We build textile machines and want our own servo motor for the yarn feed: 60 mm frame, 48 V, 400 W at 3,000 rpm, with an encoder. We'd use 20,000 a year. It has to give 1.27 N·m all day and 1.53 N·m in bursts. Our drive supplies 11 A rms continuous and 13.2 A peak rms, is set for eight poles, and reads a 5 V incremental encoder with 2,500 lines, differential A, B, Z, U, V and W. The belt pulls 200 N sideways at the middle of the key, 18 mm ahead of the mounting face, and the shaft can be pushed in with 70 N.

It bolts to an aluminium plate of 250 x 250 x 6 in air up to 40 °C: 50 h7 pilot, 3 high, four M5 screws on a 70 circle. The screws go in from the motor side. The pulleys need a 14 h6 shaft end that reaches 30 from the mounting face, with a 5 x 5 x 20 key and an M5 end hole. Behind the plate there's 150 mm of length. A guard runs beside one side of the motor, so nothing fixed may stand out more than 20 mm there, and that is the side the cables must leave from. Two leads of at least 400 mm, 7 mm and 6.3 mm thick, end in our 2 x 2 and 3 x 5 way plugs. People tug on them, so allow for 40 N. Keep it under 1.7 kg, as one fitter holds it up while bolting. The air is full of lint and dust, and it must stay out.

I need it made for about $60, encoder and leads included. We have turning, milling, grinding, press work, winding, potting and painting here. Outside we can get castings in any metal, forgings, extrusions, sheet work, plastic and rubber parts, springs, magnets, circuit boards and the usual catalogue parts.

# The design

**Torque from 11 A**

The drive fixes the current, so the magnetic circuit has to turn 11 A into 1.27 N·m at the shaft while hot. At 3,000 rpm that is 1.27 × 314 = 399 W. Iron, seal and bearings take about 0.04 N·m, so I need at least 1.31 N·m in the air gap.

Eight poles are given. I choose twelve teeth with one coil each. A distributed winding would make a smoother field, but its coils span a pole, about 16 mm round the stack at mid-slot, and cross each other. Mine cross one 3.8 mm tooth, which saves copper and length.

The stator is 56 mm outside, 30.5 in the bore and 49 long: 98 sheets of 0.5 mm M400-50A. Each tooth has 25 turns of 0.8 mm wire, and a phase is two parallel paths of two coils. Warm, I estimate 10.4 V peak between lines per 1,000 rpm. That gives 1.5 × (10.4/√3 ÷ 104.7) × 11√2 = 1.34 N·m, and I allow for saturation and count on 1.32. The shaft gets 1.28 N·m. At 13.2 A I expect 1.58, so 1.54 at the shaft. Both margins are thin: a 47 mm stack would give only 1.32 × 47/49 − 0.04 = 1.23. At 3,000 rpm the back voltage is 31 V, which leaves 17 V of the bus for resistance and inductance.

The rotor has sixteen NdFeB arcs in two rows, turned 7.5° from each other. Twelve teeth and eight poles cog every 15°, so half of that makes the rows oppose. Each rotor sheet has a tongue set 3.75° off a pole. Turning half the sheets over gives the second row from the same die. The magnets are bonded between small ridges and wrapped in 0.15 mm glass tape, which leaves 0.35 mm of running gap. An aluminium ring at each end has holes for balancing putty.

**Getting the heat out**

Copper loss is 3 × 11² × 0.105 Ω × 1.35 = 51 W when hot. With drag and iron the total is just over 60 W. If plate and body shed 1.1 W/K, the frame reaches about 97 °C and the winding about 110 °C. That is an estimate to be tested, but it decides several things. The stator is potted in thermally conductive epoxy and sits directly in the housing. The shaft seal is FKM, because its lip runs hotter than the frame.

A frame at 97 °C also burns a hand that reaches for the leads. So a yellow label, 40 x 25 mm, carries the hot-surface sign and tells people to let the motor cool before they touch it. It is bonded to the cover's end, which faces whoever reaches behind the plate.

Aluminium also settles the mass. The four large frame pieces weigh about 0.38 kg. In cast iron they would weigh about 1.0 kg and take the motor past 2 kg.

**A frame in four lengths**

A cast pot with the flange in one piece would save a joint. But one degree of draft over 85 mm is 1.5 mm a side, and the wall at the flats is only 2 mm. So the housing is a sawn 6063-T6 extrusion, 85.5 mm long, bored through. The flange, rear shield and encoder cover are A380 die castings, with 0.5 mm of stock on faces and spigots that are turned. The cost aim points the same way, since milling these shapes from bar would waste most of the metal.

The corners are notched so that M5 cap heads, 8.5 mm across, clear the walls by about 0.5 mm. Four M3 x 94 tie screws run from the shield through the housing and 5.2 mm into the flange. One 2 mm dowel at each end clocks the joints. At 30 mm radius, peak torque puts only 51 N on it.

The stack's rim is 56.10 ± 0.04 and its seat 56 H7, so it is 0.03 to 0.14 tight. At 97 °C the aluminium outgrows the steel by 11 × 10⁻⁶ × 77 × 56 = 0.05 mm. The loosest pairs would let go, so a retaining compound bonds the rim as well. A guide screw in a notch of the rim sets the angle.

**Shaft and bearings**

The front bearing is a 6202 with its middle 10 mm behind the mounting face. The rear one is a 6001 at 93.6 mm. The belt's 200 N acts 28 mm ahead of the front bearing, so the rear carries 200 × 28/83.6 = 67 N and the front 267 N, against dynamic ratings of about 5.1 and 7.7 kN. The shaft's highest nominal bending stress is about 17 MPa, at the 14.6 mm grinding relief under the rear edge of the front bearing. Even a notch factor of 4 gives 70 MPa, against C45's fatigue limit of about 250.

The front bearing is held both ways by shoulders and circlips. The rear one slides in its seat, so the housing can grow. A wave washer on a selected shim pushes it forward with 100 N. Hot, the frame outgrows the shaft by 0.08 mm and leaves 90 N. The 70 N inward push therefore never lifts the front bearing off its shoulder.

**Encoder**

I buy a 35 mm optical encoder with a hollow hub, rated to 105 °C. The hub is drawn onto the shaft's 8 mm stub by one M3 screw. If its body were bolted down hard, every length error in the frame would load the encoder's bearings. A 0.2 mm spring plate holds the body against turning and lets it float axially. Slots in its wings set the commutation zero.

**Two cables within 20 mm**

A gland pointing straight out would stand about 13 mm high before the cable even starts to bend, and a 7 mm cable cannot turn in what remains. So each cable enters a small cast box with its neck parallel to the motor's axis. The gland nuts reach 14.75 mm from the side at the power outlet and 17.25 mm at the encoder outlet, which sits on a pad. One box serves both cables; only the rubber sleeve in the gland differs.

Inside, the four power cores turn through a bushed hole and run to forked posts on a ring-shaped board, which also joins the coils. The earth post leads through the board and a pressed pin to the stack, and so to the housing. The signal cores make a loop inside the cover and end in a plug.

O-rings seal both housing spigots and both boxes, and a flat gasket seals the cover.

**Assembly and service**

The stator is stacked, lined, wound, soldered and potted. It is then dropped cold into the housing at 175 °C, and the power cores are soldered from the open end. The flange takes its bearing and the finished rotor. The housing is guided over the rotor, then the shield goes on and the tie screws are tightened. Encoder, gasket and cover follow, then the warning label, the shaft seal and the key, and the plugs go on last. For service, four screws release the cover, and the loop gives slack to unplug the encoder. A failed winding means a new wound housing.

**Check against the brief**

- Torque: 1.28 and 1.54 N·m estimated against 1.27 and 1.53; to be tested, as there is almost no margin; if short, the stack must grow into the spare 14 mm.
- Power: 1.28 × 314 = 402 W estimated against 400; to be tested with the torque.
- Speed and drive signals: signals met, 2,500 lines and six pairs at 5 V. Speed isn't shown yet: 31 V back voltage and 5 V of resistance fit the 48 V bus, but the inductance must be worked out.
- Shaft loads: met, 267 N and 67 N at bearings rated 7.7 and 5.1 kN, and 90 N of preload against 70.
- Mounting face: met, 50 h7 pilot, 3 high, and M5 holes on 70, screwed from the motor side.
- Shaft end: met. It reaches 30 mm, with key and M5 hole; the outer 25 are 14 h6, up to a 15 mm shoulder where the pulley stops.
- Length: met, 135.7 mm with the label against 150.
- Side room: met, 17.25 mm against 20.
- Mass: met. I aim for 1.33 kg; adding up the pieces gives about 1.49, and 35 cm³ of cable at some 3 g/cm³ adds 0.1: 1.59 against 1.7.
- Leads: met, about 530 and 480 mm of jacketed cable against 400.
- 40 N tug: to be tested; I expect the glands to hold over 50 N.
- Continuous duty at 40 °C: to be tested on the stated plate. On a smaller one the motor must be derated, and no sensor in the winding warns the drive. Lint on the body can overheat it too, so the manual that goes with the motor tells people to brush motor and plate clean at set intervals, once they are cool. How often has to be found by test, with the encoder kept below its 105 °C.
- Lint and dust: to be tested.
- Cost: not costed; the $60 needs quotes at 20,000 a year. The extruded housing, the castings, the shared box and the single rotor die serve it.

Some weak spots stay open. The NBR O-rings and gasket work near their long-term temperature limit and must become FKM. The encoder has only about 8 °C in hand over the frame, before its own 1 W is counted; if that takes more, it needs a higher rating. The signal cable has 12.3 mm between its nut and the power box, so it must turn aside sharply; if its bend radius forbids that, the outlet must move. In the thick cover wall the wire bush guards only the outer edge of the hole; it needs a longer spigot there. In the loosest stator fits, compound may part the metal when hot, so the earth post needs a screwed link to the housing, which isn't in the model yet, and earth continuity must be measured hot.

design.py (build123d, millimetres) builds the pieces and their assembly, and ends with product, the parts list, where each made piece names the folder of its shop programs. Its other words: bodies: what moves as one, the first standing still; joins: how the copies of a body hold; joints: a tree, each at 0 in the pose drawn; flexible: thin and springy; cables: drawn only; order: each copy with the way it comes from, and how far; show: about six seconds of the product at work; stands: false if it is held, hung or bolted down; mounted: what a wall, door or bench holds; part_of: the larger machine; in_place: wound, tied or threaded where it sits; yearly: how many are made in a year; spec: the ratings, loads, sizes and flows of such a product; drives: what moves each axis; tolerances: datums, sizes and fits that matter, by piece. Part 1 of 2:

FILE: design.py
"""Brushless servo motor with incremental encoder: 60 mm frame, 48 V, 400 W, 3,000 rpm, 8 poles, 12 teeth.

Pieces on the motor's axis are drawn with Z along it, rearward, and the cable outlets toward -X.
"""

import math
from functools import cache

from build123d import *


# Frame. A size named _AT is measured rearward from the mounting face.
FRAME, LENGTH = 60, 135.5
LAND, NOTCH_R, LOBE_R = 40, 4.5, 2.5  # the flat of each side, and the corner notches that clear the mounting screws
FLANGE_L, HOUSING_L, SHIELD_L, GASKET_GAP = 9.5, 85.5, 6.5, 0.8
SHIELD_AT = FLANGE_L + HOUSING_L
SHIELD_END = SHIELD_AT + SHIELD_L
COVER_AT = SHIELD_END + GASKET_GAP
COVER_L = LENGTH - COVER_AT
DRAFT, CORE_DRAFT, STOCK, CAST_R = 1.5, 3, 0.5, 0.8  # die castings: draft outside and on cores, machining stock, inside corners
LEAD, LEAD_L, BREAK = 0.4, 1, 0.3  # lead-in of a seat, across and along; a broken edge
SPIGOT_PLAY = 0.03
BEYOND = FRAME  # a radius clear of every piece

# Threads: pitch, and the clearance hole
PITCH = {2: 0.4, 3: 0.5, 5: 0.8, 12: 1}
CLEARANCE = {2: 2.4, 3: 3.4, 5: 5.5}
PAN_HEAD = {2: (4, 1.6), 3: (5.6, 2.4)}  # ISO 7045
CAP_HEAD_D, CAP_HEAD_H, CAP_KEY, CAP_KEY_DEPTH = 5.5, 3, 2.5, 1.6  # ISO 4762 M3
SCREW, SMALL_SCREW, SHORT_L = 3, 2, 6

# Flange: the standard face of a 60 mm servo motor, pilot 50 h7 and four M5 on a 70 circle
EAR_T, EAR_R = 7, 3
PILOT_D, PILOT_H = 50, 3
MOUNT_PCD, MOUNT_D = 70, CLEARANCE[5]
POCKET_R, POCKET_W, POCKET_DEPTH, POCKET_RIB = 19, 7, 4.5, 3  # four pockets in the pilot
FRONT_HUB_D, FRONT_HUB_END, FRONT_WEB = 41, 18.6, 5
FRONT_SPIGOT_D, SPIGOT_L, SPIGOT_WALL = 55, 5, 2.7
SEAL_D, SEAL_W, SEAL_STOP_D = 26, 5, 23.5
CORD, CORD_GROOVE_W, CORD_GROOVE_DEPTH, CORD_GROOVE_FROM = 1.5, 2, 1.15, 1.2  # O-rings on the spigots
FRONT_CORD_BORE, REAR_CORD_BORE = 52.5, 53.5
TIE_X, TIE_Y, TIE_L, TIE_SINK_D, TIE_SINK = 26.3, 16.2, 94, 5.7, 3.2
TIE_TAP_DEPTH, TIE_THREAD_L, TIE_SHANK_D = 7.2, 10, 2.7  # the tap's tip goes four pitches past the screw's
DOWEL_X, DOWEL_Y, DOWEL_D, DOWEL_L, DOWEL_IN, DOWEL_PLAY = 27.8, 11.8, 2, 6, 3.5, 0.1  # ISO 2338; one clocks each end on the housing

# Bearings and their retainers
FRONT_BORE, FRONT_OD, FRONT_W, FRONT_RING, FRONT_BALL = 15, 35, 11, 21.4, 6  # 6202
REAR_BORE, REAR_OD, REAR_W, REAR_RING, REAR_BALL = 12, 28, 8, 17.1, 4.8  # 6001
RACE_PLAY, BEARING_SHIELD_T, BEARING_FIT = 0.04, 0.3, 0.01  # the seats on the shaft are k5
FRONT_BEARING_AT, FRONT_RELIEF_D, FRONT_RELIEF = 4.5, 30, 1
BORE_CLIP_T, BORE_CLIP_GROOVE, BORE_CLIP_SLOT, BORE_CLIP_B, BORE_CLIP_LUG, BORE_CLIP_HOLE, BORE_CLIP_GAP = 1.5, 37, 1.6, 3.4, 5.4, 2.5, 6.8  # DIN 472
SHAFT_CLIP_T, SHAFT_CLIP_GROOVE, SHAFT_CLIP_SLOT, SHAFT_CLIP_B, SHAFT_CLIP_LUG, SHAFT_CLIP_HOLE, SHAFT_CLIP_GAP = 1, 14.3, 1.1, 2.2, 3.6, 1.7, 3.3  # DIN 471
WAVE_OD, WAVE_ID, WAVE_T, WAVE_H = 27, 21, 0.4, 1.4  # 2.2 high when free; its 100 N keep the front bearing on its shoulder against the rated 70 N of thrust
SHIM_OD, SHIM_ID, SHIM_T = 27.8, 20, 0.5  # its thickness is picked to give the wave washer that height
REAR_FLOOR = 2
BORE_CLIP_AT = FRONT_BEARING_AT + FRONT_W
SHIM_AT = SHIELD_END - REAR_FLOOR - SHIM_T
REAR_BEARING_AT = SHIM_AT - WAVE_H - REAR_W

# Housing
FLUTES, FLUTE_FROM, FLUTE_PITCH, FLUTE_W, FLUTE_DEPTH = 7, 7.9, 1.2, 0.8, 0.3
STATOR_D, STACK_AT = 56, 24.5
SHRINK_FIT, RIM_TOLERANCE = 0.1, 0.04  # the stack in its H7 seat; it is bonded too, as the housing outgrows it by 0.05 at rated load
GUIDE_SCREW_AT, GUIDE_SCREW_L, GUIDE_SCREW_KEY = 68, 3, 0.9  # ISO 4026 M2, flush under the gland nut; the stack's notch rides on its tip
WIRE_HOLE_D = 10.5

# Rear shield, inside
REAR_HUB_D, REAR_HUB_H, REAR_WEB, SHAFT_HOLE_D = 33, 6, 2.5, 12
BOSS_R, BOSS_D, BOSS_H = 21, 7, 1  # two bosses for the encoder, and two more as ribs
COVER_SPIGOT_D, REGISTER_L, ENCODER_RECESS_R = 53, 2, 24.8  # the spigot leaves the gasket a land inside the tie screws

# Cover
COVER_DRAFT, COVER_CORE_DRAFT, COVER_EDGE_R = 0.8, 1.7, 0.8
COVER_ROOM_D, COVER_END_T = 51.6, 1.8
BAY_SPAN, BAY_W, BAY_R = 54, 22, 2.5  # four bays that thin its sides
COVER_SCREW_X, COVER_SCREW_Y, COVER_SCREW_L, RECESS_R, RECESS_DEPTH = 16.8, 26.2, 35, 3, 3.5
GASKET_T, GASKET_INSET = 1, 0.1
PAD_H = 2.5
LOBE_CORE_D, LOBE_CORE_DEPTH = 4.4, 16
LABEL_W, LABEL_H, LABEL_T, LABEL_R = 40, 25, 0.2, 2  # the hot-surface warning, on the flat of the cover's end

# Stator
SHEET_T, SHEETS, TEETH = 0.5, 98, 12
STACK_L = SHEETS * SHEET_T
STACK_END = STACK_AT + STACK_L
STATOR_BORE, TOOTH_W, SLOT_MOUTH, SLOT_R = 30.5, 3.8, 2, 0.3
SHOE_BACK, SLOT_FLOOR, SLOT_END = 16.2, 25.4, 26  # shoe and floor lie square to their tooth; the end lies square to the slot
HALF_PITCH = 180 / TEETH
NOTCH_W, NOTCH_DEPTH = 2.1, 1.1  # in the rim, toward the outlet
PEGS, PEG_R, PEG_D, PEG_HOLE_D, PEG_L = 3, 26.2, 1.05, 1.2, 2
EARTH_TOOTH, EARTH_PIN_D, EARTH_PIN_L, EARTH_PIN_IN, EARTH_GAP = 5, 1.25, 12, 4.5, 1.6
FILM_T, LINER_LAP, SEPARATOR_LAP = 0.25, 1, 4.5  # polyester film, and how far it stands out at each end of the stack
INSULATOR_T, INSULATOR_OD, INSULATOR_RIM_H, BRIDGE_R, BRIDGE_PLAY = 1.6, 53.8, 1.8, 0.6, 0.1
GUIDE_H, INNER_GUIDE_T, INNER_GUIDE_W, OUTER_GUIDE_T, OUTER_GUIDE_W = 5.3, 0.9, 6, 1, 8
MOULD_DRAFT = 1

# Winding: 25 turns a tooth; each phase is two paths of two coils, in star. It has 0.21 ohm and, warm, 10.4 V per 1,000 rpm between lines.
# With the magnets at 100 C, 11 A give 1.32 N m and 13.2 A give 1.58, of which iron, seal and bearings take 0.04.
WIRE_D, WIRE_PITCH, WIRE_BEND_R = 0.8, 0.87, 1.2  # IEC 60317 grade 1: 0.855 at most over the enamel
LAYERS = [(10, 1, 0, 0), (8, -1, 8.5, 7.5), (6, 1, 4, 4), (1, -1, 8.5, 8.5)]  # turns, their step, and the first one's place on each flank, in pitches
FIRST_TURN_R = (SHOE_BACK + SLOT_FLOOR - (LAYERS[0][0] - 1) * WIRE_PITCH) / 2
LANE = 1.7  # left clear down the middle of each slot for the winding needle, which is 1.4 wide
BOARD_OD, BOARD_ID, BOARD_T, TAIL, COIL_HOLE_D = 55, 31.5, 1.6, 0.7, 1.1
BOARD_AT = STACK_END + GUIDE_H
RESIN_FRONT, RESIN_FRONT_D, RESIN_COVER = 5.5, 53.4, 1.1
POST_R, POST_ANGLE, POST_D, POST_H, POST_SLOT_DEPTH, POST_SHANK_D, POST_SHANK_L, POST_HOLE_D = 20.5, 15, 3.6, 4.4, 3, 1.8, 2.1, 2.1

# Rotor
POLES, STAGGER = 8, 7.5
CORE_D, CORE_SEAT_D, CORE_PLAY, RIDGE_W, RIDGE_H = 23.5, 17, 0.05, 0.6, 0.5
TONGUE_WAY_W, TONGUE_WAY_DEPTH, TONGUE_PLAY = 3, 1.3, 0.1
MAGNET_T, MAGNET_EDGE_T, MAGNET_ARC, WRAP_T = 3, 1.2, 41.5, 0.15
RING_D, RING_T, RING_HOLES, RING_HOLE_D, RING_HOLE_R, RING_HOLE_DEPTH = 28, 3, 8, 2.5, 11.3, 1.8

# Shaft: the standard end of a 60 mm servo motor, 14 h6 x 30, with a DIN 6885 key
SHAFT_D, SHAFT_OUT = 14, 30
SHAFT_STEP_AT = -5  # a hub with a 1 mm chamfer stops 1 clear of pilot and seal
KEY_W, KEY_L, KEYWAY_DEPTH, KEY_AT, KEY_ANGLE = 5, 20, 3, -18, 40
KEYWAY_W = KEY_W - 0.03  # P9
END_THREAD, END_THREAD_DEPTH = 5, 10
COLLAR_D, NECK_D, TAIL_D, RELIEF = 20, 14, 10, 0.2
STUB_D, STUB_AT, STUB_L, STUB_FLAT, STUB_THREAD_DEPTH = 8, SHIELD_END + 2, 9, 0.5, 8.5
STUB_END = STUB_AT + STUB_L

# Encoder and its spring plate
ENCODER_D, ENCODER_L, ENCODER_WELL_D, ENCODER_WELL, ENCODER_SCREW_R, ENCODER_THREAD_DEPTH = 35, 11, 31, 3, 12, 7
FOOT_D, FOOT_H = 4.4, 1  # it stands on two feet, clear of the spring plate
HUB_D, HUB_FLOOR, HUB_SCREW_L, DISC_D, DISC_T = 12, 2.5, 10, 29, 1
ENCODER_BOARD_T, CHIP, CHIP_R = 1.5, (4, 7, 1.5), 12
WAYS, WAY_PITCH, SOCKET_R, SOCKET_W, SOCKET_H, SOCKET_WALL, HEADER_H, HEADER_GRIP = 15, 1.25, 10.5, 4, 4.2, 0.6, 4.7, 0.06
SOCKET_L = (WAYS + 2) * WAY_PITCH
SPRING_T, SPRING_BEND_R, SPRING_RISE, SPRING_OD, SPRING_ID = 0.2, 0.8, 2.8, 29, 19
WING_W, WING_STEP_R, WING_TIP_R, WING_ROOT_R, WING_SWING = 11, 16, 23.8, 1, 12
ENCODER_AT = SHIELD_END + SPRING_RISE + SPRING_T + FOOT_H
ENCODER_BOARD_AT = ENCODER_AT + ENCODER_L
HUB_L = STUB_L + HUB_FLOOR + LEAD_L

# Cable outlets
POWER_OUTLET_AT, SIGNAL_OUTLET_AT = 82, 125.5
BOX_L, BOX_W, BOX_H, BOX_BASE, BOX_CHAMFER, BOX_R = 18.5, 19, 14, 3, 1.8, 1
BODY_L, BODY_W, BODY_FROM = 16.3, 16.4, 0.5  # the box's body on its base
BOX_SCREW_X, BOX_SCREW_Y, BOX_SCALLOP_R = 7.25, 7.5, 2.2
BOX_PANEL, BOX_PANEL_X = (2.4, 8, 0.3), 3
BOX_ROOM_D, BOX_ROOF, BOX_CORD, BOX_RING_D, BOX_GROOVE_W, BOX_GROOVE_DEPTH = 11.4, 2, 1, 13, 1.35, 0.75
BUSH_BORE, BUSH_H, BUSH_SPIGOT_L, BUSH_PLAY = 9, 3.5, 2.2, 0.2
PAD_THREAD_DEPTH = 4.2
GLAND, GLAND_H, GLAND_NECK_D, GLAND_NECK_L, GLAND_THREAD_L, SADDLE_W = 12, 7.5, 10, 1.5, 5.2, 10.2
GLAND_BORE, GLAND_BORE_END, GLAND_SEAT_D, GLAND_SEAT_L = 7.5, 3, 9, 3.5
JACKET_END = 5.6  # from the middle of the box
NUT_D, NUT_L, NUT_GAP, NUT_RIBS, NUT_RIB_DEPTH, NUT_HEX, NUT_HEX_L = 14.5, 11.5, 1.2, 36, 0.25, 13, 2.5
NUT_THREAD_L, NUT_BORE_L, NUT_CONE_L = 6.5, 8.1, 3.2  # full thread, 1 longer than the neck enters
SLEEVE_SQUEEZE, SLEEVE_SEAT_SQUEEZE, SLEEVE_STRETCH, SLEEVE_L = 0.4, 0.25, 0.3, 8.3  # in the cone and the seat, a side; its bore under the cable
GLAND_TIP = BOX_L / 2 + GLAND_NECK_L + GLAND_THREAD_L

# Cables and plugs
POWER_CABLE_D, SIGNAL_CABLE_D, POWER_CORE_D, SIGNAL_CORE_D = 7, 6.3, 2, 0.9
SIGNAL_PLUG = dict(across=3, high=5, pitch=4.14, body=14.5, nose=10)
POWER_PLUG = dict(across=2, high=2, pitch=4.8, body=16.5, nose=11)
PLUG_WALL, PLUG_WEB, PLUG_CAVITY, PLUG_LIP, LATCH_W, LATCH_T = 0.75, 0.6, 5, 0.9, 4, 1.2
SHRINK_T, POWER_SHRINK_L, SIGNAL_SHRINK_L = 0.6, 20, 29
AXIS_H = POWER_CABLE_D + FRAME / 2


def tan(degrees):
    return math.tan(math.radians(degrees))


def polar(radius, degrees):
    return radius * math.cos(math.radians(degrees)), radius * math.sin(math.radians(degrees))


def four(x, y):
    """A point and its mirror images in both axes."""
    return [(x, y), (-x, y), (-x, -y), (x, -y)]


MOUNT_HOLES = four(*polar(MOUNT_PCD / 2, 45))
TIE_HOLES = four(TIE_X, TIE_Y)
COVER_HOLES = four(COVER_SCREW_X, COVER_SCREW_Y)
BOX_HOLES = four(BOX_SCREW_X, BOX_SCREW_Y)
WING_HOLES = [(BOSS_R, 0), (-BOSS_R, 0)]
DOWEL_HOLE = (DOWEL_X, DOWEL_Y)
ENCODER_HOLES = [(0, ENCODER_SCREW_R), (0, -ENCODER_SCREW_R)]
PEG_HOLES = [polar(PEG_R, k * 360 / PEGS) for k in range(PEGS)]
EARTH_HOLE = polar(PEG_R, EARTH_TOOTH * 360 / TEETH)
POST_HOLES = [polar(POST_R, 180 + (k - 1.5) * POST_ANGLE) for k in range(4)]  # earth, U, V, W
BASE = (Align.CENTER, Align.CENTER, Align.MIN)


def outline(points, plane=Plane.XY):
    """A polygon; a third number on a point rounds that corner."""
    with BuildSketch(plane) as sketch:
        with BuildLine():
            Polyline(*[p[:2] for p in points], close=True)
        make_face()
        for x, y, radius in [p for p in points if len(p) == 3]:
            fillet(sketch.vertices().sort_by_distance((x, y, 0))[0], radius)
    return sketch.sketch


def section(*points):
    """A half section, as (radius, z), to revolve about Z."""
    return outline(points, Plane.XZ)


def within(contour):
    """The section between a contour and the axis."""
    return section((0, contour[0][1]), *contour, (0, contour[-1][1]))


def around(contour):
    """The section outside a contour."""
    return section((BEYOND, contour[0][1]), *contour, (BEYOND, contour[-1][1]))


def band(inner_d, outer_d, z, width):
    """The section of a plain ring or groove."""
    return section((inner_d / 2, z), (outer_d / 2, z), (outer_d / 2, z + width), (inner_d / 2, z + width))


def discs(points, d, plane=Plane.XY):
    with BuildSketch(plane) as sketch:
        with Locations(*points):
            Circle(d / 2)
    return sketch.sketch


def level(z):
    return Plane.XY.offset(z)


def side_face(z, height=0):
    """The seat of a cable outlet: X rearward, Z outward."""
    return Plane((-FRAME / 2 - height, 0, z), x_dir=(0, 0, 1), z_dir=(-1, 0, 0))


def frame_outline(z=0, inset=0):
    """The square with notched corners that flange, housing, shield, gasket and cover share."""
    with BuildSketch(level(z)) as sketch:
        Rectangle(FRAME - 2 * inset, LAND - 2 * inset)
        Rectangle(LAND - 2 * inset, FRAME - 2 * inset)
        fillet(sketch.vertices().group_by(lambda v: math.hypot(v.X, v.Y))[-1], LOBE_R - inset)
        fillet([v for v in sketch.vertices() if abs(abs(v.X) - abs(v.Y)) < LEAD], NOTCH_R + inset)
    return sketch.sketch


def frame_block(z, length, degrees):
    """That outline drawn from z over length, narrowing by its draft."""
    with BuildPart() as block:
        extrude(frame_outline(z), amount=length)
        draft([f for f in block.faces() if abs(f.normal_at().Z) < 0.5], level(z), math.copysign(degrees, length))
    return block.part


def cast_spigot(d, face, end, degrees):
    """The section of a spigot as cast: with stock on it and on the face that it stands on, draft, and a round root."""
    r, root = d / 2 + STOCK, face + math.copysign(STOCK, end - face)
    return within([(r + LEAD_L, face), (r + LEAD_L, root), (r, root, CAST_R), (r - abs(end - root) * tan(degrees), end)])


def corner_reliefs(x, y, radius, z):
    """Room for four screw heads, open toward the corners."""
    with BuildSketch(level(z)) as sketch:
        with Locations(*four(x - radius + BOX_L / 2, y - radius + BOX_L / 2)):
            RectangleRounded(BOX_L, BOX_L, radius)
    return sketch.sketch


# ---------------------------------------------------------------- flange

FRONT_SPIGOT_R, FRONT_SPIGOT_END = (FRONT_SPIGOT_D - SPIGOT_PLAY) / 2, FLANGE_L + SPIGOT_L
FLANGE_SPIGOT = [(FRONT_SPIGOT_R - LEAD, FRONT_SPIGOT_END), (FRONT_SPIGOT_R, FRONT_SPIGOT_END - LEAD_L), (FRONT_SPIGOT_R, FLANGE_L)]
FLANGE_PILOT = [(PILOT_D / 2 - LEAD, -PILOT_H), (PILOT_D / 2, LEAD - PILOT_H), (PILOT_D / 2, 0)]
SEAL_FLOOR = SEAL_W + BREAK - PILOT_H
FLANGE_BEARING_SEAT = [
    (FRONT_OD / 2 + LEAD, FRONT_HUB_END), (FRONT_OD / 2, FRONT_HUB_END - LEAD), (FRONT_OD / 2, FRONT_BEARING_AT),
    (FRONT_RELIEF_D / 2, FRONT_BEARING_AT), (FRONT_RELIEF_D / 2, FRONT_BEARING_AT - FRONT_RELIEF),
    (SEAL_STOP_D / 2, FRONT_BEARING_AT - FRONT_RELIEF), (SEAL_STOP_D / 2, SEAL_FLOOR - STOCK),
]
FLANGE_SEAL_SEAT = [(SEAL_D / 2 + LEAD, -PILOT_H), (SEAL_D / 2, LEAD_L - PILOT_H), (SEAL_D / 2, SEAL_FLOOR), (SEAL_STOP_D / 2, SEAL_FLOOR)]
FRONT_CORD_FLOOR_D = FRONT_SPIGOT_D - 2 * CORD_GROOVE_DEPTH


def flange_casting():
    """The flange as it leaves the die, which parts at the back of the ears."""
    core_lean, hub, rim = tan(CORE_DRAFT), FRONT_HUB_D / 2, FRONT_SPIGOT_D / 2 - SPIGOT_WALL
    seat, seal, stop = FRONT_OD / 2 - STOCK / 2, SEAL_D / 2 - STOCK / 2, SEAL_STOP_D / 2 - STOCK
    seat_floor, stop_face = FRONT_BEARING_AT + STOCK, FRONT_BEARING_AT - FRONT_RELIEF + STOCK
    with BuildPart() as casting:
        with BuildSketch(level(EAR_T)):
            RectangleRounded(FRAME, FRAME, EAR_R)
        extrude(amount=-EAR_T - STOCK, taper=DRAFT)
        add(frame_block(EAR_T, FLANGE_L + STOCK - EAR_T, DRAFT))
        revolve(cast_spigot(PILOT_D, 0, -PILOT_H, CORE_DRAFT), Axis.Z)
        revolve(cast_spigot(FRONT_SPIGOT_D, FLANGE_L, FRONT_SPIGOT_END, DRAFT), Axis.Z)
        revolve(within([(hub + (FRONT_HUB_END - FRONT_SPIGOT_END) * core_lean, FRONT_SPIGOT_END), (hub, FRONT_HUB_END)]), Axis.Z)
        revolve(section(  # the well between hub and spigot
            (hub, FRONT_HUB_END), (hub + (FRONT_HUB_END - FRONT_WEB) * core_lean, FRONT_WEB, CAST_R),
            (rim - (FRONT_SPIGOT_END - FRONT_WEB) * core_lean, FRONT_WEB, CAST_R), (rim, FRONT_SPIGOT_END), (rim, FRONT_HUB_END)), Axis.Z, mode=Mode.SUBTRACT)
        revolve(within([  # the cored seats of seal and bearing
            (seal, -PILOT_H), (seal - SEAL_W * core_lean, SEAL_FLOOR - STOCK, CAST_R), (stop - LEAD / 2, SEAL_FLOOR - STOCK), (stop, stop_face),
            (FRONT_RELIEF_D / 2 - STOCK, stop_face, CAST_R), (FRONT_RELIEF_D / 2 - LEAD, seat_floor),
            (seat - (FRONT_HUB_END - seat_floor) * core_lean, seat_floor, CAST_R), (seat, FRONT_HUB_END)]), Axis.Z, mode=Mode.SUBTRACT)
        with BuildSketch(level(-PILOT_H)) as pockets:
            Circle(POCKET_R + POCKET_W / 2)
            Circle(POCKET_R - POCKET_W / 2, mode=Mode.SUBTRACT)
            Rectangle(PILOT_D, POCKET_RIB, mode=Mode.SUBTRACT)
            Rectangle(POCKET_RIB, PILOT_D, mode=Mode.SUBTRACT)
            fillet(pockets.vertices(), 2 * CAST_R)
        extrude(amount=POCKET_DEPTH, taper=2 * CORE_DRAFT, mode=Mode.SUBTRACT)
        fillet(casting.edges().filter_by_position(Axis.Z, POCKET_DEPTH - PILOT_H, POCKET_DEPTH - PILOT_H).filter_by(lambda e: math.hypot(*tuple(e @ 0.5)[:2]) < PILOT_D / 2), CAST_R)
        extrude(discs(MOUNT_HOLES, MOUNT_D - STOCK, level(EAR_T)), amount=-EAR_T - STOCK, taper=CORE_DRAFT, mode=Mode.SUBTRACT)
        for holes, d in ((COVER_HOLES, CLEARANCE[SCREW]), (TIE_HOLES, SCREW - PITCH[SCREW])):  # cores that thin the lobes
            extrude(discs(holes, d, level(FLANGE_L + STOCK)), amount=-TIE_TAP_DEPTH, taper=CORE_DRAFT, mode=Mode.SUBTRACT)
    return casting.part


def tapped(points, d, depth, plane):
    """Blind tapped holes that go down from a plane, each with the tap drill's deeper end."""
    with BuildPart() as holes:
        extrude(discs(points, d, plane), amount=-depth)
        extrude(discs(points, d - PITCH[d], plane), amount=-depth - 2 * PITCH[d])
    return holes.part


def make_flange():
    with BuildPart() as flange:
        add(flange_casting())
        revolve(around(FLANGE_SPIGOT), Axis.Z, mode=Mode.SUBTRACT)
        revolve(band(FRONT_CORD_FLOOR_D, FRAME, FLANGE_L + CORD_GROOVE_FROM, CORD_GROOVE_W), Axis.Z, mode=Mode.SUBTRACT)
        revolve(within(FLANGE_BEARING_SEAT), Axis.Z, mode=Mode.SUBTRACT)
        revolve(band(FRONT_RELIEF_D, BORE_CLIP_GROOVE, BORE_CLIP_AT, BORE_CLIP_SLOT), Axis.Z, mode=Mode.SUBTRACT)
        revolve(around(FLANGE_PILOT), Axis.Z, mode=Mode.SUBTRACT)
        revolve(within(FLANGE_SEAL_SEAT[:-1]), Axis.Z, mode=Mode.SUBTRACT)
        extrude(discs(MOUNT_HOLES, MOUNT_D), amount=EAR_T, mode=Mode.SUBTRACT)
        add(tapped(TIE_HOLES, SCREW, TIE_TAP_DEPTH, level(FLANGE_L)), mode=Mode.SUBTRACT)
        extrude(discs([DOWEL_HOLE], DOWEL_D + DOWEL_PLAY, level(FLANGE_L)), amount=-DOWEL_IN, mode=Mode.SUBTRACT)
    return flange.part


# ---------------------------------------------------------------- housing

STATOR_SHOULDER = STACK_AT - FLANGE_L
HOUSING_BORE = [
    (STATOR_D / 2 + LEAD, HOUSING_L), (STATOR_D / 2, HOUSING_L - LEAD_L), (STATOR_D / 2, STATOR_SHOULDER + LEAD_L),
    (STATOR_D / 2 + RELIEF, STATOR_SHOULDER + LEAD), (STATOR_D / 2 + RELIEF, STATOR_SHOULDER), (FRONT_SPIGOT_D / 2, STATOR_SHOULDER), (FRONT_SPIGOT_D / 2, 0),
]
HOUSING_MOUTH = [(FRONT_SPIGOT_D / 2 + LEAD, 0), (FRONT_SPIGOT_D / 2, LEAD_L)]
POWER_SEAT = side_face(POWER_OUTLET_AT - FLANGE_L)
GUIDE_SCREW_HOLE = (GUIDE_SCREW_AT - POWER_OUTLET_AT, 0)
DOWEL_PILOT_D, DOWEL_PILOT_DEPTH = DOWEL_D - RELIEF, DOWEL_IN + LEAD_L


def housing_profile():
    """The extruded section, with stock in its bore."""
    flute_r = (FLUTE_W**2 / 4 + FLUTE_DEPTH**2) / (2 * FLUTE_DEPTH)
    with BuildSketch() as profile:
        add(frame_outline())
        with Locations(*[p for k in range(FLUTES) for p in four(FLUTE_FROM + k * FLUTE_PITCH, FRAME / 2 - FLUTE_DEPTH + flute_r)]):
            Circle(flute_r, mode=Mode.SUBTRACT)
        Circle(FRONT_SPIGOT_D / 2 - STOCK, mode=Mode.SUBTRACT)
        with Locations(*TIE_HOLES, *COVER_HOLES):
            Circle(CLEARANCE[SCREW] / 2, mode=Mode.SUBTRACT)
    return profile.sketch


def make_housing():
    with BuildPart() as housing:
        extrude(housing_profile(), amount=HOUSING_L)
        revolve(within(HOUSING_BORE), Axis.Z, mode=Mode.SUBTRACT)
        revolve(within(HOUSING_MOUTH), Axis.Z, mode=Mode.SUBTRACT)
        extrude(discs([(0, 0)], WIRE_HOLE_D, POWER_SEAT), amount=-SHORT_L, mode=Mode.SUBTRACT)
        extrude(discs([*BOX_HOLES, GUIDE_SCREW_HOLE], SMALL_SCREW, POWER_SEAT), amount=-SHORT_L, mode=Mode.SUBTRACT)
        for z, way in ((0, 1), (HOUSING_L, -1)):  # reamed seats of the dowels
            extrude(discs([DOWEL_HOLE], DOWEL_D, level(z)), amount=way * DOWEL_IN, mode=Mode.SUBTRACT)
            extrude(discs([DOWEL_HOLE], DOWEL_PILOT_D, level(z)), amount=way * DOWEL_PILOT_DEPTH, mode=Mode.SUBTRACT)
    return housing.part


# ---------------------------------------------------------------- rear shield

REAR_SPIGOT_R, COVER_SPIGOT_R = (STATOR_D - SPIGOT_PLAY) / 2, (COVER_SPIGOT_D - SPIGOT_PLAY) / 2
COVER_SPIGOT_END, REAR_SEAT_FLOOR = SHIELD_L + GASKET_GAP + REGISTER_L, SHIELD_L - REAR_FLOOR
SHIELD_SPIGOT = [(REAR_SPIGOT_R - LEAD, -SPIGOT_L), (REAR_SPIGOT_R, LEAD_L - SPIGOT_L), (REAR_SPIGOT_R, 0)]
SHIELD_COVER_SPIGOT = [(COVER_SPIGOT_R - BREAK, COVER_SPIGOT_END), (COVER_SPIGOT_R, COVER_SPIGOT_END - BREAK), (COVER_SPIGOT_R, SHIELD_L)]
SHIELD_BEARING_SEAT = [
    (REAR_OD / 2 + LEAD, -REAR_HUB_H), (REAR_OD / 2, LEAD_L - REAR_HUB_H), (REAR_OD / 2, REAR_SEAT_FLOOR),
    (SHAFT_HOLE_D / 2, REAR_SEAT_FLOOR), (SHAFT_HOLE_D / 2, SHIELD_L),
]
SHIELD_RECESS = [(ENCODER_RECESS_R, COVER_SPIGOT_END), (ENCODER_RECESS_R, SHIELD_L)]  # its floor sets the encoder's height, and is turned
REAR_CORD_FLOOR_D, SHIELD_RIM_R = STATOR_D - 2 * CORD_GROOVE_DEPTH, STATOR_D / 2 - SPIGOT_WALL


def shield_casting():
    """The rear shield as it leaves the die, which parts at its rear face."""
    core_lean, hub, seat = tan(CORE_DRAFT), REAR_HUB_D / 2, REAR_OD / 2 - STOCK / 2
    web, floor, hole, top = SHIELD_L - REAR_WEB, REAR_SEAT_FLOOR - STOCK, SHAFT_HOLE_D / 2 - STOCK, COVER_SPIGOT_END + STOCK
    with BuildPart() as casting:
        add(frame_block(SHIELD_L + STOCK, -SHIELD_L - 2 * STOCK, DRAFT))
        revolve(cast_spigot(STATOR_D, 0, -SPIGOT_L, DRAFT), Axis.Z)
        revolve(cast_spigot(COVER_SPIGOT_D, SHIELD_L, top, CORE_DRAFT), Axis.Z)
        revolve(within([(hub, -REAR_HUB_H), (hub + (REAR_HUB_H - SPIGOT_L) * core_lean, -SPIGOT_L)]), Axis.Z)
        revolve(section(  # the well between hub and spigot
            (hub, -REAR_HUB_H), (hub + (REAR_HUB_H + web) * core_lean, web, CAST_R),
            (SHIELD_RIM_R - (SPIGOT_L + web) * core_lean, web, CAST_R), (SHIELD_RIM_R, -SPIGOT_L), (SHIELD_RIM_R, -REAR_HUB_H)), Axis.Z, mode=Mode.SUBTRACT)
        with BuildSketch(level(-BOSS_H)):  # the bosses bridge that well
            with PolarLocations(BOSS_R, 4):
                Rectangle(BOSS_D + 2 * SPIGOT_WALL, BOSS_D)
        extrude(amount=BOSS_H + web + CAST_R, taper=-CORE_DRAFT)
        revolve(within([  # the cored bearing seat, and the encoder's recess
            (seat, -REAR_HUB_H), (seat - (REAR_HUB_H + floor) * core_lean, floor, CAST_R), (hole, floor), (hole - LEAD / 2, SHIELD_L + STOCK),
            (ENCODER_RECESS_R - STOCK, SHIELD_L + STOCK, CAST_R), (ENCODER_RECESS_R - STOCK / 2, top)]), Axis.Z, mode=Mode.SUBTRACT)
    return casting.part


def make_rear_shield():
    with BuildPart() as shield:
        add(shield_casting())
        revolve(around(SHIELD_SPIGOT), Axis.Z, mode=Mode.SUBTRACT)
        revolve(band(REAR_CORD_FLOOR_D, FRAME, -CORD_GROOVE_FROM, -CORD_GROOVE_W), Axis.Z, mode=Mode.SUBTRACT)
        revolve(within(SHIELD_BEARING_SEAT), Axis.Z, mode=Mode.SUBTRACT)
        revolve(band(REAR_OD, 2 * BEYOND, COVER_SPIGOT_END, STOCK), Axis.Z, mode=Mode.SUBTRACT)
        revolve(around(SHIELD_COVER_SPIGOT), Axis.Z, mode=Mode.SUBTRACT)
        revolve(within(SHIELD_RECESS), Axis.Z, mode=Mode.SUBTRACT)
        extrude(discs([DOWEL_HOLE], DOWEL_D + DOWEL_PLAY), amount=SHIELD_L, mode=Mode.SUBTRACT)
        extrude(discs(TIE_HOLES, CLEARANCE[SCREW]), amount=SHIELD_L, mode=Mode.SUBTRACT)
        extrude(discs(TIE_HOLES, TIE_SINK_D, level(SHIELD_L)), amount=-TIE_SINK, mode=Mode.SUBTRACT)
        extrude(discs([*COVER_HOLES, *WING_HOLES], SCREW, level(SHIELD_L)), amount=-SHIELD_L - BOSS_H, mode=Mode.SUBTRACT)
    return shield.part


# ---------------------------------------------------------------- cover

COVER_REGISTER = [(COVER_SPIGOT_D / 2, 0), (COVER_SPIGOT_D / 2, REGISTER_L)]
SIGNAL_SEAT = side_face(SIGNAL_OUTLET_AT - COVER_AT, PAD_H)
COVER_ROOM_L = COVER_L - COVER_END_T


def cover_room():
    """The section of the encoder's room."""
    return within([(COVER_ROOM_D / 2, -STOCK), (COVER_ROOM_D / 2 - (COVER_ROOM_L + STOCK) * tan(COVER_CORE_DRAFT), COVER_ROOM_L, 2 * CAST_R)])


def cover_bay():
    """Two opposite bays of that room."""
    with BuildPart() as bay:
        with BuildSketch(level(-STOCK)):
            RectangleRounded(BAY_SPAN, BAY_W, BAY_R)
        extrude(amount=COVER_ROOM_L + STOCK, taper=COVER_CORE_DRAFT)
        fillet(bay.faces().sort_by(Axis.Z)[-1].edges(), CAST_R)
    return bay.part


def cover_casting():
    """The cover as it leaves the die, which parts at its rim; a slide forms the outlet's pad."""
    with BuildPart() as casting:
        add(frame_block(-STOCK, COVER_L + STOCK, COVER_DRAFT))
        fillet(casting.faces().sort_by(Axis.Z)[-1].edges(), COVER_EDGE_R)
        extrude(corner_reliefs(COVER_SCREW_X, COVER_SCREW_Y, RECESS_R, COVER_L - RECESS_DEPTH), amount=RECESS_DEPTH, taper=-CORE_DRAFT, mode=Mode.SUBTRACT)
        with BuildSketch(SIGNAL_SEAT):
            RectangleRounded(BOX_L, BOX_W, BOX_R)
        extrude(amount=-PAD_H - COVER_END_T, taper=-DRAFT)
        revolve(cover_room(), Axis.Z, mode=Mode.SUBTRACT)
        with PolarLocations(0, 2, angular_range=180):
            add(cover_bay(), mode=Mode.SUBTRACT)
        extrude(discs(TIE_HOLES, LOBE_CORE_D, level(-STOCK)), amount=LOBE_CORE_DEPTH, taper=CORE_DRAFT, mode=Mode.SUBTRACT)
    return casting.part


def make_cover():
    with BuildPart() as cover:
        add(cover_casting())
        revolve(band(REAR_OD, 2 * BEYOND, 0, -STOCK), Axis.Z, mode=Mode.SUBTRACT)
        revolve(within(COVER_REGISTER), Axis.Z, mode=Mode.SUBTRACT)
        extrude(discs(COVER_HOLES, CLEARANCE[SCREW]), amount=COVER_L, mode=Mode.SUBTRACT)
        extrude(discs([(0, 0)], WIRE_HOLE_D, SIGNAL_SEAT), amount=-WIRE_HOLE_D, mode=Mode.SUBTRACT)
        add(tapped(BOX_HOLES, SMALL_SCREW, PAD_THREAD_DEPTH, SIGNAL_SEAT), mode=Mode.SUBTRACT)
    return cover.part


def make_cover_gasket():
    """At its free thickness; the cover's register stops the squeeze at a fifth."""
    with BuildPart() as gasket:
        extrude(frame_outline(inset=GASKET_INSET), amount=GASKET_T)
        extrude(discs([(0, 0)], COVER_SPIGOT_D + 2 * GASKET_INSET), amount=GASKET_T, mode=Mode.SUBTRACT)
        extrude(discs(COVER_HOLES, CLEARANCE[SCREW]), amount=GASKET_T, mode=Mode.SUBTRACT)
    return gasket.part


def make_warning_label():
    """The hot-surface warning; its print is not drawn."""
    with BuildPart() as label:
        with BuildSketch():
            RectangleRounded(LABEL_W, LABEL_H, LABEL_R)
        extrude(amount=LABEL_T)
    return label.part


# ---------------------------------------------------------------- stator


def slot_wall(inset=0):
    """One side of a slot that lies about the X axis, or a line inset from it: the shoe's tip, both ends of the flank, and the floor's end."""
    cos, sin = polar(1, HALF_PITCH)
    shoe, floor, end, mouth = SHOE_BACK + inset, SLOT_FLOOR - inset, SLOT_END - inset, SLOT_MOUTH / 2 + inset
    flank = [(x * cos + (TOOTH_W / 2 + inset) * sin, x * sin - (TOOTH_W / 2 + inset) * cos) for x in (shoe, floor)]
    return [((shoe - mouth * sin) / cos, mouth), *flank, (end, (floor - end * cos) / sin)]


def both_sides(half):
    return [(x, -y, *radius) for x, y, *radius in half] + half[::-1]


def slot_corners():
    """One slot, from inside the bore."""
    return both_sides([(STATOR_BORE / 2 - LEAD_L, SLOT_MOUTH / 2), *[(*corner, SLOT_R) for corner in slot_wall()]])


def notch_corners():
    """The notch that clocks the sheets in the stacking die, the winder, the potting mould and the housing."""
    return both_sides([(-STATOR_D / 2 - LEAD_L, NOTCH_W / 2), (NOTCH_DEPTH - STATOR_D / 2, NOTCH_W / 2, SLOT_R)])


def make_stator_lamination():
    with BuildPart() as sheet:
        with BuildSketch():
            Circle((STATOR_D + SHRINK_FIT) / 2)
            Circle(STATOR_BORE / 2, mode=Mode.SUBTRACT)
            with PolarLocations(0, TEETH, HALF_PITCH):
                add(outline(slot_corners()), mode=Mode.SUBTRACT)
            add(outline(notch_corners()), mode=Mode.SUBTRACT)
            with Locations(*PEG_HOLES, EARTH_HOLE):
                Circle(PEG_HOLE_D / 2, mode=Mode.SUBTRACT)
        extrude(amount=SHEET_T)
    return sheet.part


LINER_L, LINER_CORNERS, LINER_BEND_R = STACK_L + 2 * LINER_LAP, both_sides(slot_wall(FILM_T / 2)), FILM_T
SEPARATOR_L, SEPARATOR_FROM, SEPARATOR_TO = STACK_L + 2 * SEPARATOR_LAP, STATOR_BORE / 2 + STOCK, SLOT_END - FILM_T


@cache
def make_slot_liner():
    """Film folded over both shoes, both flanks and the floor. Its ends lap the bridges and guides of the end insulators."""
    with BuildPart() as liner:
        with BuildSketch():
            with BuildLine():
                FilletPolyline(*LINER_CORNERS, radius=LINER_BEND_R + FILM_T / 2)
            trace(line_width=FILM_T)
        extrude(amount=LINER_L)
    return liner.part


@cache
def make_phase_separator():
    """A strip of film that slides into the needle's lane, from the slot's mouth to its floor and past the end turns."""
    with BuildPart() as separator:
        Box(SEPARATOR_TO - SEPARATOR_FROM, SEPARATOR_L, FILM_T, align=(Align.MIN, Align.MIN, Align.CENTER))
    return separator.part


@cache
def make_end_insulator():
    """A ring with a rounded bridge over each tooth, two guide walls for each coil, pegs that enter the stack, and a gap for the earth pin."""
    foot = (TOOTH_W - BRIDGE_PLAY) / 2
    half, start = foot - INSULATOR_T * tan(MOULD_DRAFT), SHOE_BACK - INNER_GUIDE_T / 2
    with BuildPart() as tooth:
        extrude(outline([(-foot, 0), (foot, 0), (half, INSULATOR_T, BRIDGE_R), (-half, INSULATOR_T, BRIDGE_R)], Plane.YZ.offset(start)), amount=SLOT_FLOOR + OUTER_GUIDE_T / 2 - start, dir=(1, 0, 0))
        for middle, thick, width in ((start, INNER_GUIDE_T, INNER_GUIDE_W), (SLOT_FLOOR + OUTER_GUIDE_T / 2, OUTER_GUIDE_T, OUTER_GUIDE_W)):
            with BuildSketch():
                with Locations((middle, 0)):
                    Rectangle(thick, width)
            extrude(amount=GUIDE_H, taper=MOULD_DRAFT / 2)
    with BuildPart() as insulator:
        with BuildSketch():
            Circle(INSULATOR_OD / 2)
            Circle(SLOT_END + BRIDGE_PLAY / 2, mode=Mode.SUBTRACT)
        extrude(amount=INSULATOR_RIM_H, taper=MOULD_DRAFT / 2)
        with PolarLocations(0, TEETH):
            add(tooth.part)
        extrude(discs(PEG_HOLES, PEG_D), amount=-PEG_L, taper=MOULD_DRAFT)
        with BuildSketch():
            with PolarLocations(SLOT_FLOOR - BRIDGE_PLAY, 1, EARTH_TOOTH * 360 / TEETH):
                Rectangle(2 * EARTH_GAP, EARTH_GAP, align=(Align.MIN, Align.CENTER))
        extrude(amount=GUIDE_H, taper=-MOULD_DRAFT / 2, mode=Mode.SUBTRACT)
    return insulator.part


def coil_corners():
    """The corners of the wire round one tooth, both ends to the rear. Along the flanks each layer lies in the grooves of the last."""
    corners = []
    for layer, (turns, step, forward, back) in enumerate(LAYERS):
        side = TOOTH_W / 2 + FILM_T + WIRE_PITCH / 2 + layer * polar(WIRE_PITCH, 30)[0]
        over = INSULATOR_T + (layer + 0.5) * WIRE_PITCH
        for k in range(turns):
            x, x_back = (FIRST_TURN_R + (place + k * step) * WIRE_PITCH for place in (forward, back))
            corners[-1:] = [(*corner[:2], STACK_L + over) for corner in corners[-1:]]  # the wire climbs a layer as it crosses the rear
            corners += [(x, side, STACK_L + over), (x, side, -over), (x_back, -side, -over), (x_back, -side, STACK_L + over)]
    tip = STACK_L + GUIDE_H + BOARD_T + TAIL
    return [(*corners[0][:2], tip), *corners[1:-1], (*corners[-1][:2], tip)]


def coil_ends(tooth):
    """Where the start and the end of a tooth's coil stand in the board."""
    return [tuple(Vector(x, y).rotate(Axis.Z, tooth * 360 / TEETH))[:2] for x, y, _ in (coil_corners()[0], coil_corners()[-1])]


COIL_HOLES = [end for tooth in range(TEETH) for end in coil_ends(tooth)]
EARTH_PIN_HOLE_D = EARTH_PIN_D + RELIEF


def make_coil():
    with BuildPart() as coil:
        with BuildLine() as wire:
            FilletPolyline(*coil_corners(), radius=WIRE_BEND_R)
        with BuildSketch(Plane(coil_corners()[0])):
            Circle(WIRE_D / 2)
        sweep(path=wire.wire())
    return coil.part


def make_connection_board():
    """It joins the coils of each phase, closes the star, carries the four posts, and links the earth post to the earth pin."""
    with BuildPart() as board:
        with BuildSketch():
            Circle(BOARD_OD / 2)
            Circle(BOARD_ID / 2, mode=Mode.SUBTRACT)
            for holes, d in ((COIL_HOLES, COIL_HOLE_D), (POST_HOLES, POST_HOLE_D), ([EARTH_HOLE], EARTH_PIN_HOLE_D)):
                with Locations(*holes):
                    Circle(d / 2, mode=Mode.SUBTRACT)
        extrude(amount=BOARD_T)
    return board.part


def make_terminal_post():
    """Its fork stands clear of the resin; a core is laid in and soldered from the open end of the housing."""
    with BuildPart() as post:
        revolve(within([(POST_SHANK_D / 2 - RELIEF, -POST_SHANK_L), (POST_SHANK_D / 2, RELIEF - POST_SHANK_L), (POST_SHANK_D / 2, 0), (POST_D / 2, 0), (POST_D / 2, POST_H)]), Axis.Z)
        with Locations((0, 0, POST_H - POST_SLOT_DEPTH)):
            Box(2 * POST_D, POWER_CORE_D, POST_SLOT_DEPTH, align=BASE, mode=Mode.SUBTRACT)
    return post.part


def make_pin(d, length):
    with BuildPart() as pin:
        Cylinder(d / 2, length, align=BASE)
        chamfer(pin.edges().filter_by(GeomType.CIRCLE), RELIEF)
    return pin.part


SLOTS = [Rot(0, 0, (2 * k + 1) * HALF_PITCH) for k in range(TEETH)]
LINERS = [slot * Pos(0, 0, -LINER_LAP) for slot in SLOTS]
SEPARATORS = [slot * Pos(SEPARATOR_FROM, 0, -SEPARATOR_LAP) * Rot(90, 0, 0) for slot in SLOTS]


def make_potting():
    """The resin round the coil ends, over the board and along the lanes; what soaks in between the turns is left out."""
    rise, board = INSULATOR_T + len(LAYERS) * WIRE_PITCH, STACK_L + GUIDE_H
    cos, sin = polar(1, HALF_PITCH)
    with BuildPart() as coil_room:
        plan = both_sides([(x, (x * sin - LANE / 2) / cos) for x in (SHOE_BACK - RELIEF, SLOT_FLOOR + RELIEF)])
        extrude(outline(plan, level(-rise)), amount=STACK_L + 2 * rise, dir=(0, 0, 1))
    with BuildPart() as resin:
        revolve(band(STATOR_BORE, RESIN_FRONT_D, 0, -RESIN_FRONT), Axis.Z)
        revolve(band(STATOR_BORE, BOARD_OD, STACK_L, GUIDE_H + BOARD_T + RESIN_COVER), Axis.Z)
        revolve(band(BOARD_ID, BEYOND, board, BOARD_T), Axis.Z, mode=Mode.SUBTRACT)
        revolve(band(2 * (SEPARATOR_TO - RELIEF), INSULATOR_OD - LEAD_L, -LINER_LAP, LINER_L), Axis.Z, mode=Mode.SUBTRACT)
        with PolarLocations(0, TEETH):
            add(coil_room.part, mode=Mode.SUBTRACT)
        with Locations(Rot(180, 0, 0), Pos(0, 0, STACK_L)):
            add(make_end_insulator(), mode=Mode.SUBTRACT)
        with BuildSketch():
            with PolarLocations(STATOR_BORE / 2 + RELIEF, TEETH, HALF_PITCH):
                Rectangle(SEPARATOR_TO - STATOR_BORE / 2 - RELIEF, LANE - RELIEF, align=(Align.MIN, Align.CENTER))
        extrude(amount=STACK_L)
        with Locations(*SEPARATORS):
            add(make_phase_separator(), mode=Mode.SUBTRACT)
        for holes, d in ((COIL_HOLES, WIRE_D), ([EARTH_HOLE], EARTH_PIN_D)):
            extrude(discs(holes, d, level(STACK_L)), amount=GUIDE_H + BOARD_T + TAIL, mode=Mode.SUBTRACT)
        extrude(discs(POST_HOLES, POST_SHANK_D, level(board)), amount=BOARD_T - POST_SHANK_L, mode=Mode.SUBTRACT)
        extrude(discs(POST_HOLES, POST_D, level(board + BOARD_T)), amount=RESIN_COVER, mode=Mode.SUBTRACT)
    return resin.part


# ---------------------------------------------------------------- rotor

COLLAR_END, CORE_SEAT_END, REAR_SEAT_END = STACK_AT - RING_T, STACK_END + RING_T + LEAD_L, REAR_BEARING_AT + REAR_W + LEAD_L
# The steps from each end to the collar: diameter, where it begins and ends, and whether it is ground
SHAFT_FRONT = [(SHAFT_D, -SHAFT_OUT, SHAFT_STEP_AT, True), (FRONT_BORE + BEARING_FIT, SHAFT_STEP_AT, BORE_CLIP_AT, True), (COLLAR_D, BORE_CLIP_AT, BORE_CLIP_AT + LEAD_L, False)]
SHAFT_REAR = [
    (STUB_D, STUB_END, STUB_AT, True), (TAIL_D, STUB_AT, REAR_SEAT_END, False), (REAR_BORE + BEARING_FIT, REAR_SEAT_END, REAR_BEARING_AT, True),
    (NECK_D, REAR_BEARING_AT, CORE_SEAT_END, False), (CORE_SEAT_D, CORE_SEAT_END, COLLAR_END, True), (COLLAR_D, COLLAR_END, BORE_CLIP_AT + 2 * LEAD_L, False),
]
SHAFT_CLIP_AT = FRONT_BEARING_AT - SHAFT_CLIP_T
TONGUE_WAY_FLOOR, TONGUE_WAY_FROM = CORE_SEAT_D / 2 - TONGUE_WAY_DEPTH, STACK_AT - TONGUE_WAY_W / 2
STUB_FLAT_FROM = STUB_AT + SHAFT_CLIP_SLOT


def stepped(steps, stock=0):
    """The contour of such steps, each with its lead-in; stock is left on those that are ground."""
    contour = []
    for d, start, end, ground in steps:
        way, r = math.copysign(1, end - start), d / 2 + stock * ground
        across, along = (LEAD, LEAD_L * (LEAD + stock) / LEAD) if ground else (RELIEF, RELIEF)
        contour += [(round(d) / 2 - across, start), (r, start + way * along), (r, end)]
    return contour


def reliefs(steps):
    """The wheel's run-out at each ground shoulder: floor diameter, and the groove's front edge."""
    return [(round(d) - 2 * RELIEF, min(end, end - math.copysign(SHAFT_CLIP_SLOT, end - start))) for d, start, end, ground in steps if ground]


SHAFT_FRONT_GROOVES = [*reliefs(SHAFT_FRONT), (SHAFT_CLIP_GROOVE, FRONT_BEARING_AT - SHAFT_CLIP_SLOT)]
SHAFT_REAR_GROOVES = reliefs(SHAFT_REAR)

def make_shaft():
    with BuildPart() as shaft:
        revolve(within(stepped(SHAFT_FRONT) + stepped(SHAFT_REAR)[::-1]), Axis.Z)
        for d, z in SHAFT_FRONT_GROOVES + SHAFT_REAR_GROOVES:
            revolve(band(d, BEYOND, z, SHAFT_CLIP_SLOT), Axis.Z, mode=Mode.SUBTRACT)
        with BuildSketch(Plane.YZ.offset(SHAFT_D / 2 - KEYWAY_DEPTH)):
            with Locations((0, KEY_AT)):
                SlotOverall(KEY_L, KEYWAY_W, rotation=90)
        extrude(amount=KEY_W, mode=Mode.SUBTRACT)
        with BuildSketch(Plane.YZ.offset(TONGUE_WAY_FLOOR)):
            with Locations((0, (TONGUE_WAY_FROM + CORE_SEAT_END + TONGUE_WAY_W) / 2)):
                SlotOverall(CORE_SEAT_END + TONGUE_WAY_W - TONGUE_WAY_FROM, TONGUE_WAY_W, rotation=90)
        extrude(amount=TONGUE_WAY_W, mode=Mode.SUBTRACT)
        with Locations((STUB_D / 2 - STUB_FLAT, 0, STUB_FLAT_FROM)):
            Box(STUB_D, STUB_D, STUB_L, align=(Align.MIN, Align.CENTER, Align.MIN), mode=Mode.SUBTRACT)
        add(tapped([(0, 0)], END_THREAD, END_THREAD_DEPTH, Plane((0, 0, -SHAFT_OUT), z_dir=(0, 0, -1))), mode=Mode.SUBTRACT)
        add(tapped([(0, 0)], SCREW, STUB_THREAD_DEPTH, level(STUB_END)), mode=Mode.SUBTRACT)
        for d, z, way in ((END_THREAD, -SHAFT_OUT, 1), (SCREW, STUB_END, -1)):  # 60 degree centres
            revolve(within([(d / 2 + STOCK, z), (d / 2 - STOCK, z + way * 2 * STOCK / tan(30))]), Axis.Z, mode=Mode.SUBTRACT)
    return shaft.part


def rotor_bore():
    """The bore with its tongue."""
    with BuildSketch() as bore:
        Circle((CORE_SEAT_D + CORE_PLAY) / 2)
        with Locations((TONGUE_WAY_FLOOR + TONGUE_PLAY, 0)):
            RectangleRounded(TONGUE_WAY_W, TONGUE_WAY_W - TONGUE_PLAY, SHEET_T / 2, align=(Align.MIN, Align.CENTER), mode=Mode.SUBTRACT)
    return bore.sketch


def make_rotor_lamination():
    """The poles stand half the stagger off the tongue, so a sheet that is turned over gives the other row."""
    with BuildPart() as sheet:
        with BuildSketch():
            Circle(CORE_D / 2)
            with PolarLocations(CORE_D / 2, POLES, STAGGER / 2 + 180 / POLES):
                RectangleRounded(2 * RIDGE_H, RIDGE_W, SHEET_T / 2)
            add(rotor_bore(), mode=Mode.SUBTRACT)
        extrude(amount=SHEET_T)
    return sheet.part


def make_magnet():
    """Bought magnetised through its thickness, in two kinds: north outward and south outward."""
    inner, edge, half = CORE_D / 2, CORE_D / 2 + MAGNET_EDGE_T, MAGNET_ARC / 2
    with BuildPart() as magnet:
        with BuildSketch():
            with BuildLine():
                ThreePointArc(polar(inner, -half), (inner, 0), polar(inner, half))
                ThreePointArc(polar(edge, -half), (inner + MAGNET_T, 0), polar(edge, half))
                for angle in (-half, half):
                    Line(polar(inner, angle), polar(edge, angle))
            make_face()
        extrude(amount=STACK_L / 2)
    return magnet.part


def make_tube(inner_d, outer_d, length):
    with BuildPart() as tube:
        revolve(band(inner_d, outer_d, 0, length), Axis.Z)
    return tube.part


def make_magnet_wrap():
    return make_tube(CORE_D + 2 * MAGNET_T, CORE_D + 2 * (MAGNET_T + WRAP_T), STACK_L)


RING_PUTTY_HOLES = [polar(RING_HOLE_R, (k + 0.5) * 360 / RING_HOLES) for k in range(RING_HOLES)]


def make_balance_ring():
    """Bonded, as a pressed aluminium ring would come loose when hot. Its holes take balancing putty."""
    with BuildPart() as ring:
        revolve(band(CORE_SEAT_D + CORE_PLAY, RING_D, 0, RING_T), Axis.Z)
        chamfer(ring.faces().sort_by(Axis.Z)[-1].edges(), BREAK)
        extrude(discs(RING_PUTTY_HOLES, RING_HOLE_D, level(RING_T)), amount=-RING_HOLE_DEPTH, mode=Mode.SUBTRACT)
    return ring.part


def make_key():
    with BuildPart() as key:
        with BuildSketch():
            SlotOverall(KEY_L, KEY_W)
        extrude(amount=KEY_W)
        chamfer(key.edges().filter_by(Axis.Z, reverse=True), BREAK)
    return key.part


# ---------------------------------------------------------------- bearings, clips and seals

FRONT_BEARING = (FRONT_BORE, FRONT_OD, FRONT_W, FRONT_RING, FRONT_BALL)
REAR_BEARING = (REAR_BORE, REAR_OD, REAR_W, REAR_RING, REAR_BALL)


def make_inner_ring(bore, outer_d, width, ring_d, ball):
    with BuildPart() as ring:
        revolve(band(bore, ring_d, 0, width), Axis.Z)
        with Locations((0, 0, width / 2)):
            Torus((bore + outer_d) / 4, ball / 2 + RACE_PLAY, mode=Mode.SUBTRACT)
    return ring.part


def make_outer_ring(bore, outer_d, width, ring_d, ball):
    with BuildPart() as ring:
        revolve(band(bore + outer_d - ring_d, outer_d, 0, width), Axis.Z)
        chamfer(ring.edges().filter_by(GeomType.CIRCLE).group_by(SortBy.RADIUS)[-1], BREAK)
        with Locations((0, 0, width / 2)):
            Torus((bore + outer_d) / 4, ball / 2)
        for z, way in ((BREAK, 1), (width - BREAK, -1)):
            revolve(band(ring_d + RELIEF / 2, outer_d - 2 * LEAD_L, z, way * BEARING_SHIELD_T), Axis.Z)
    return ring.part


def make_bore_circlip():
    outer = BORE_CLIP_GROOVE / 2
    reach, across = outer - BORE_CLIP_LUG + BORE_CLIP_HOLE, BORE_CLIP_GAP / 2 + BORE_CLIP_HOLE
    turn = math.asin(across / reach)
    with BuildPart() as ring:
        with BuildSketch() as flat:
            Circle(outer + BORE_CLIP_B)
            with Locations((0, -0.2 * BORE_CLIP_B)):
                Circle(outer - 0.8 * BORE_CLIP_B, mode=Mode.SUBTRACT)  # the ring thins toward its lugs
            with Locations(Rot(0, 0, math.degrees(turn))):
                with Locations((-BORE_CLIP_GAP / 4, -outer)):
                    Rectangle(2 * BORE_CLIP_HOLE + BORE_CLIP_GAP / 2, 2 * BORE_CLIP_LUG)
            mirror(about=Plane.YZ)
            Circle(outer, mode=Mode.INTERSECT)
            Rectangle(BORE_CLIP_GAP, 2 * outer, align=(Align.CENTER, Align.MAX), mode=Mode.SUBTRACT)
            fillet(flat.vertices(), 0.2 * BORE_CLIP_B)
            with Locations(*[(side * across, -reach * math.cos(turn)) for side in (-1, 1)]):
                Circle(BORE_CLIP_HOLE / 2, mode=Mode.SUBTRACT)
        extrude(amount=BORE_CLIP_T)
    return ring.part


def make_shaft_circlip():
    inner, across = SHAFT_CLIP_GROOVE / 2, SHAFT_CLIP_GAP / 2 + SHAFT_CLIP_HOLE
    down = math.sqrt((inner + SHAFT_CLIP_LUG - SHAFT_CLIP_HOLE) ** 2 - across**2)
    with BuildPart() as ring:
        with BuildSketch() as flat:
            with Locations((0, 0.2 * SHAFT_CLIP_B)):
                Circle(inner + 0.8 * SHAFT_CLIP_B)
            with Locations((-across, -0.6 * inner), (across, -0.6 * inner)):
                Rectangle(2 * SHAFT_CLIP_HOLE, inner + SHAFT_CLIP_LUG, align=(Align.CENTER, Align.MAX))
            Circle(inner + SHAFT_CLIP_LUG, mode=Mode.INTERSECT)
            Circle(inner, mode=Mode.SUBTRACT)
            Rectangle(SHAFT_CLIP_GAP, inner + 2 * SHAFT_CLIP_LUG, align=(Align.CENTER, Align.MAX), mode=Mode.SUBTRACT)
            fillet(flat.vertices(), 0.15 * SHAFT_CLIP_B)
            with Locations((-across, -down), (across, -down)):
                Circle(SHAFT_CLIP_HOLE / 2, mode=Mode.SUBTRACT)
        extrude(amount=SHAFT_CLIP_T)
    return ring.part


def make_wave_washer():
    swing = (WAVE_H - WAVE_T) / 2
    rims = [Edge.make_spline([(*polar(d / 2, a), swing + polar(swing, 3 * a)[0]) for a in range(0, 360, 10)], periodic=True) for d in (WAVE_ID, WAVE_OD)]
    with BuildPart() as washer:
        extrude(Face.make_surface_from_curves(*rims), amount=WAVE_T, dir=(0, 0, 1))
    return washer.part


def make_shim():
    return make_tube(SHIM_ID, SHIM_OD, SHIM_T)
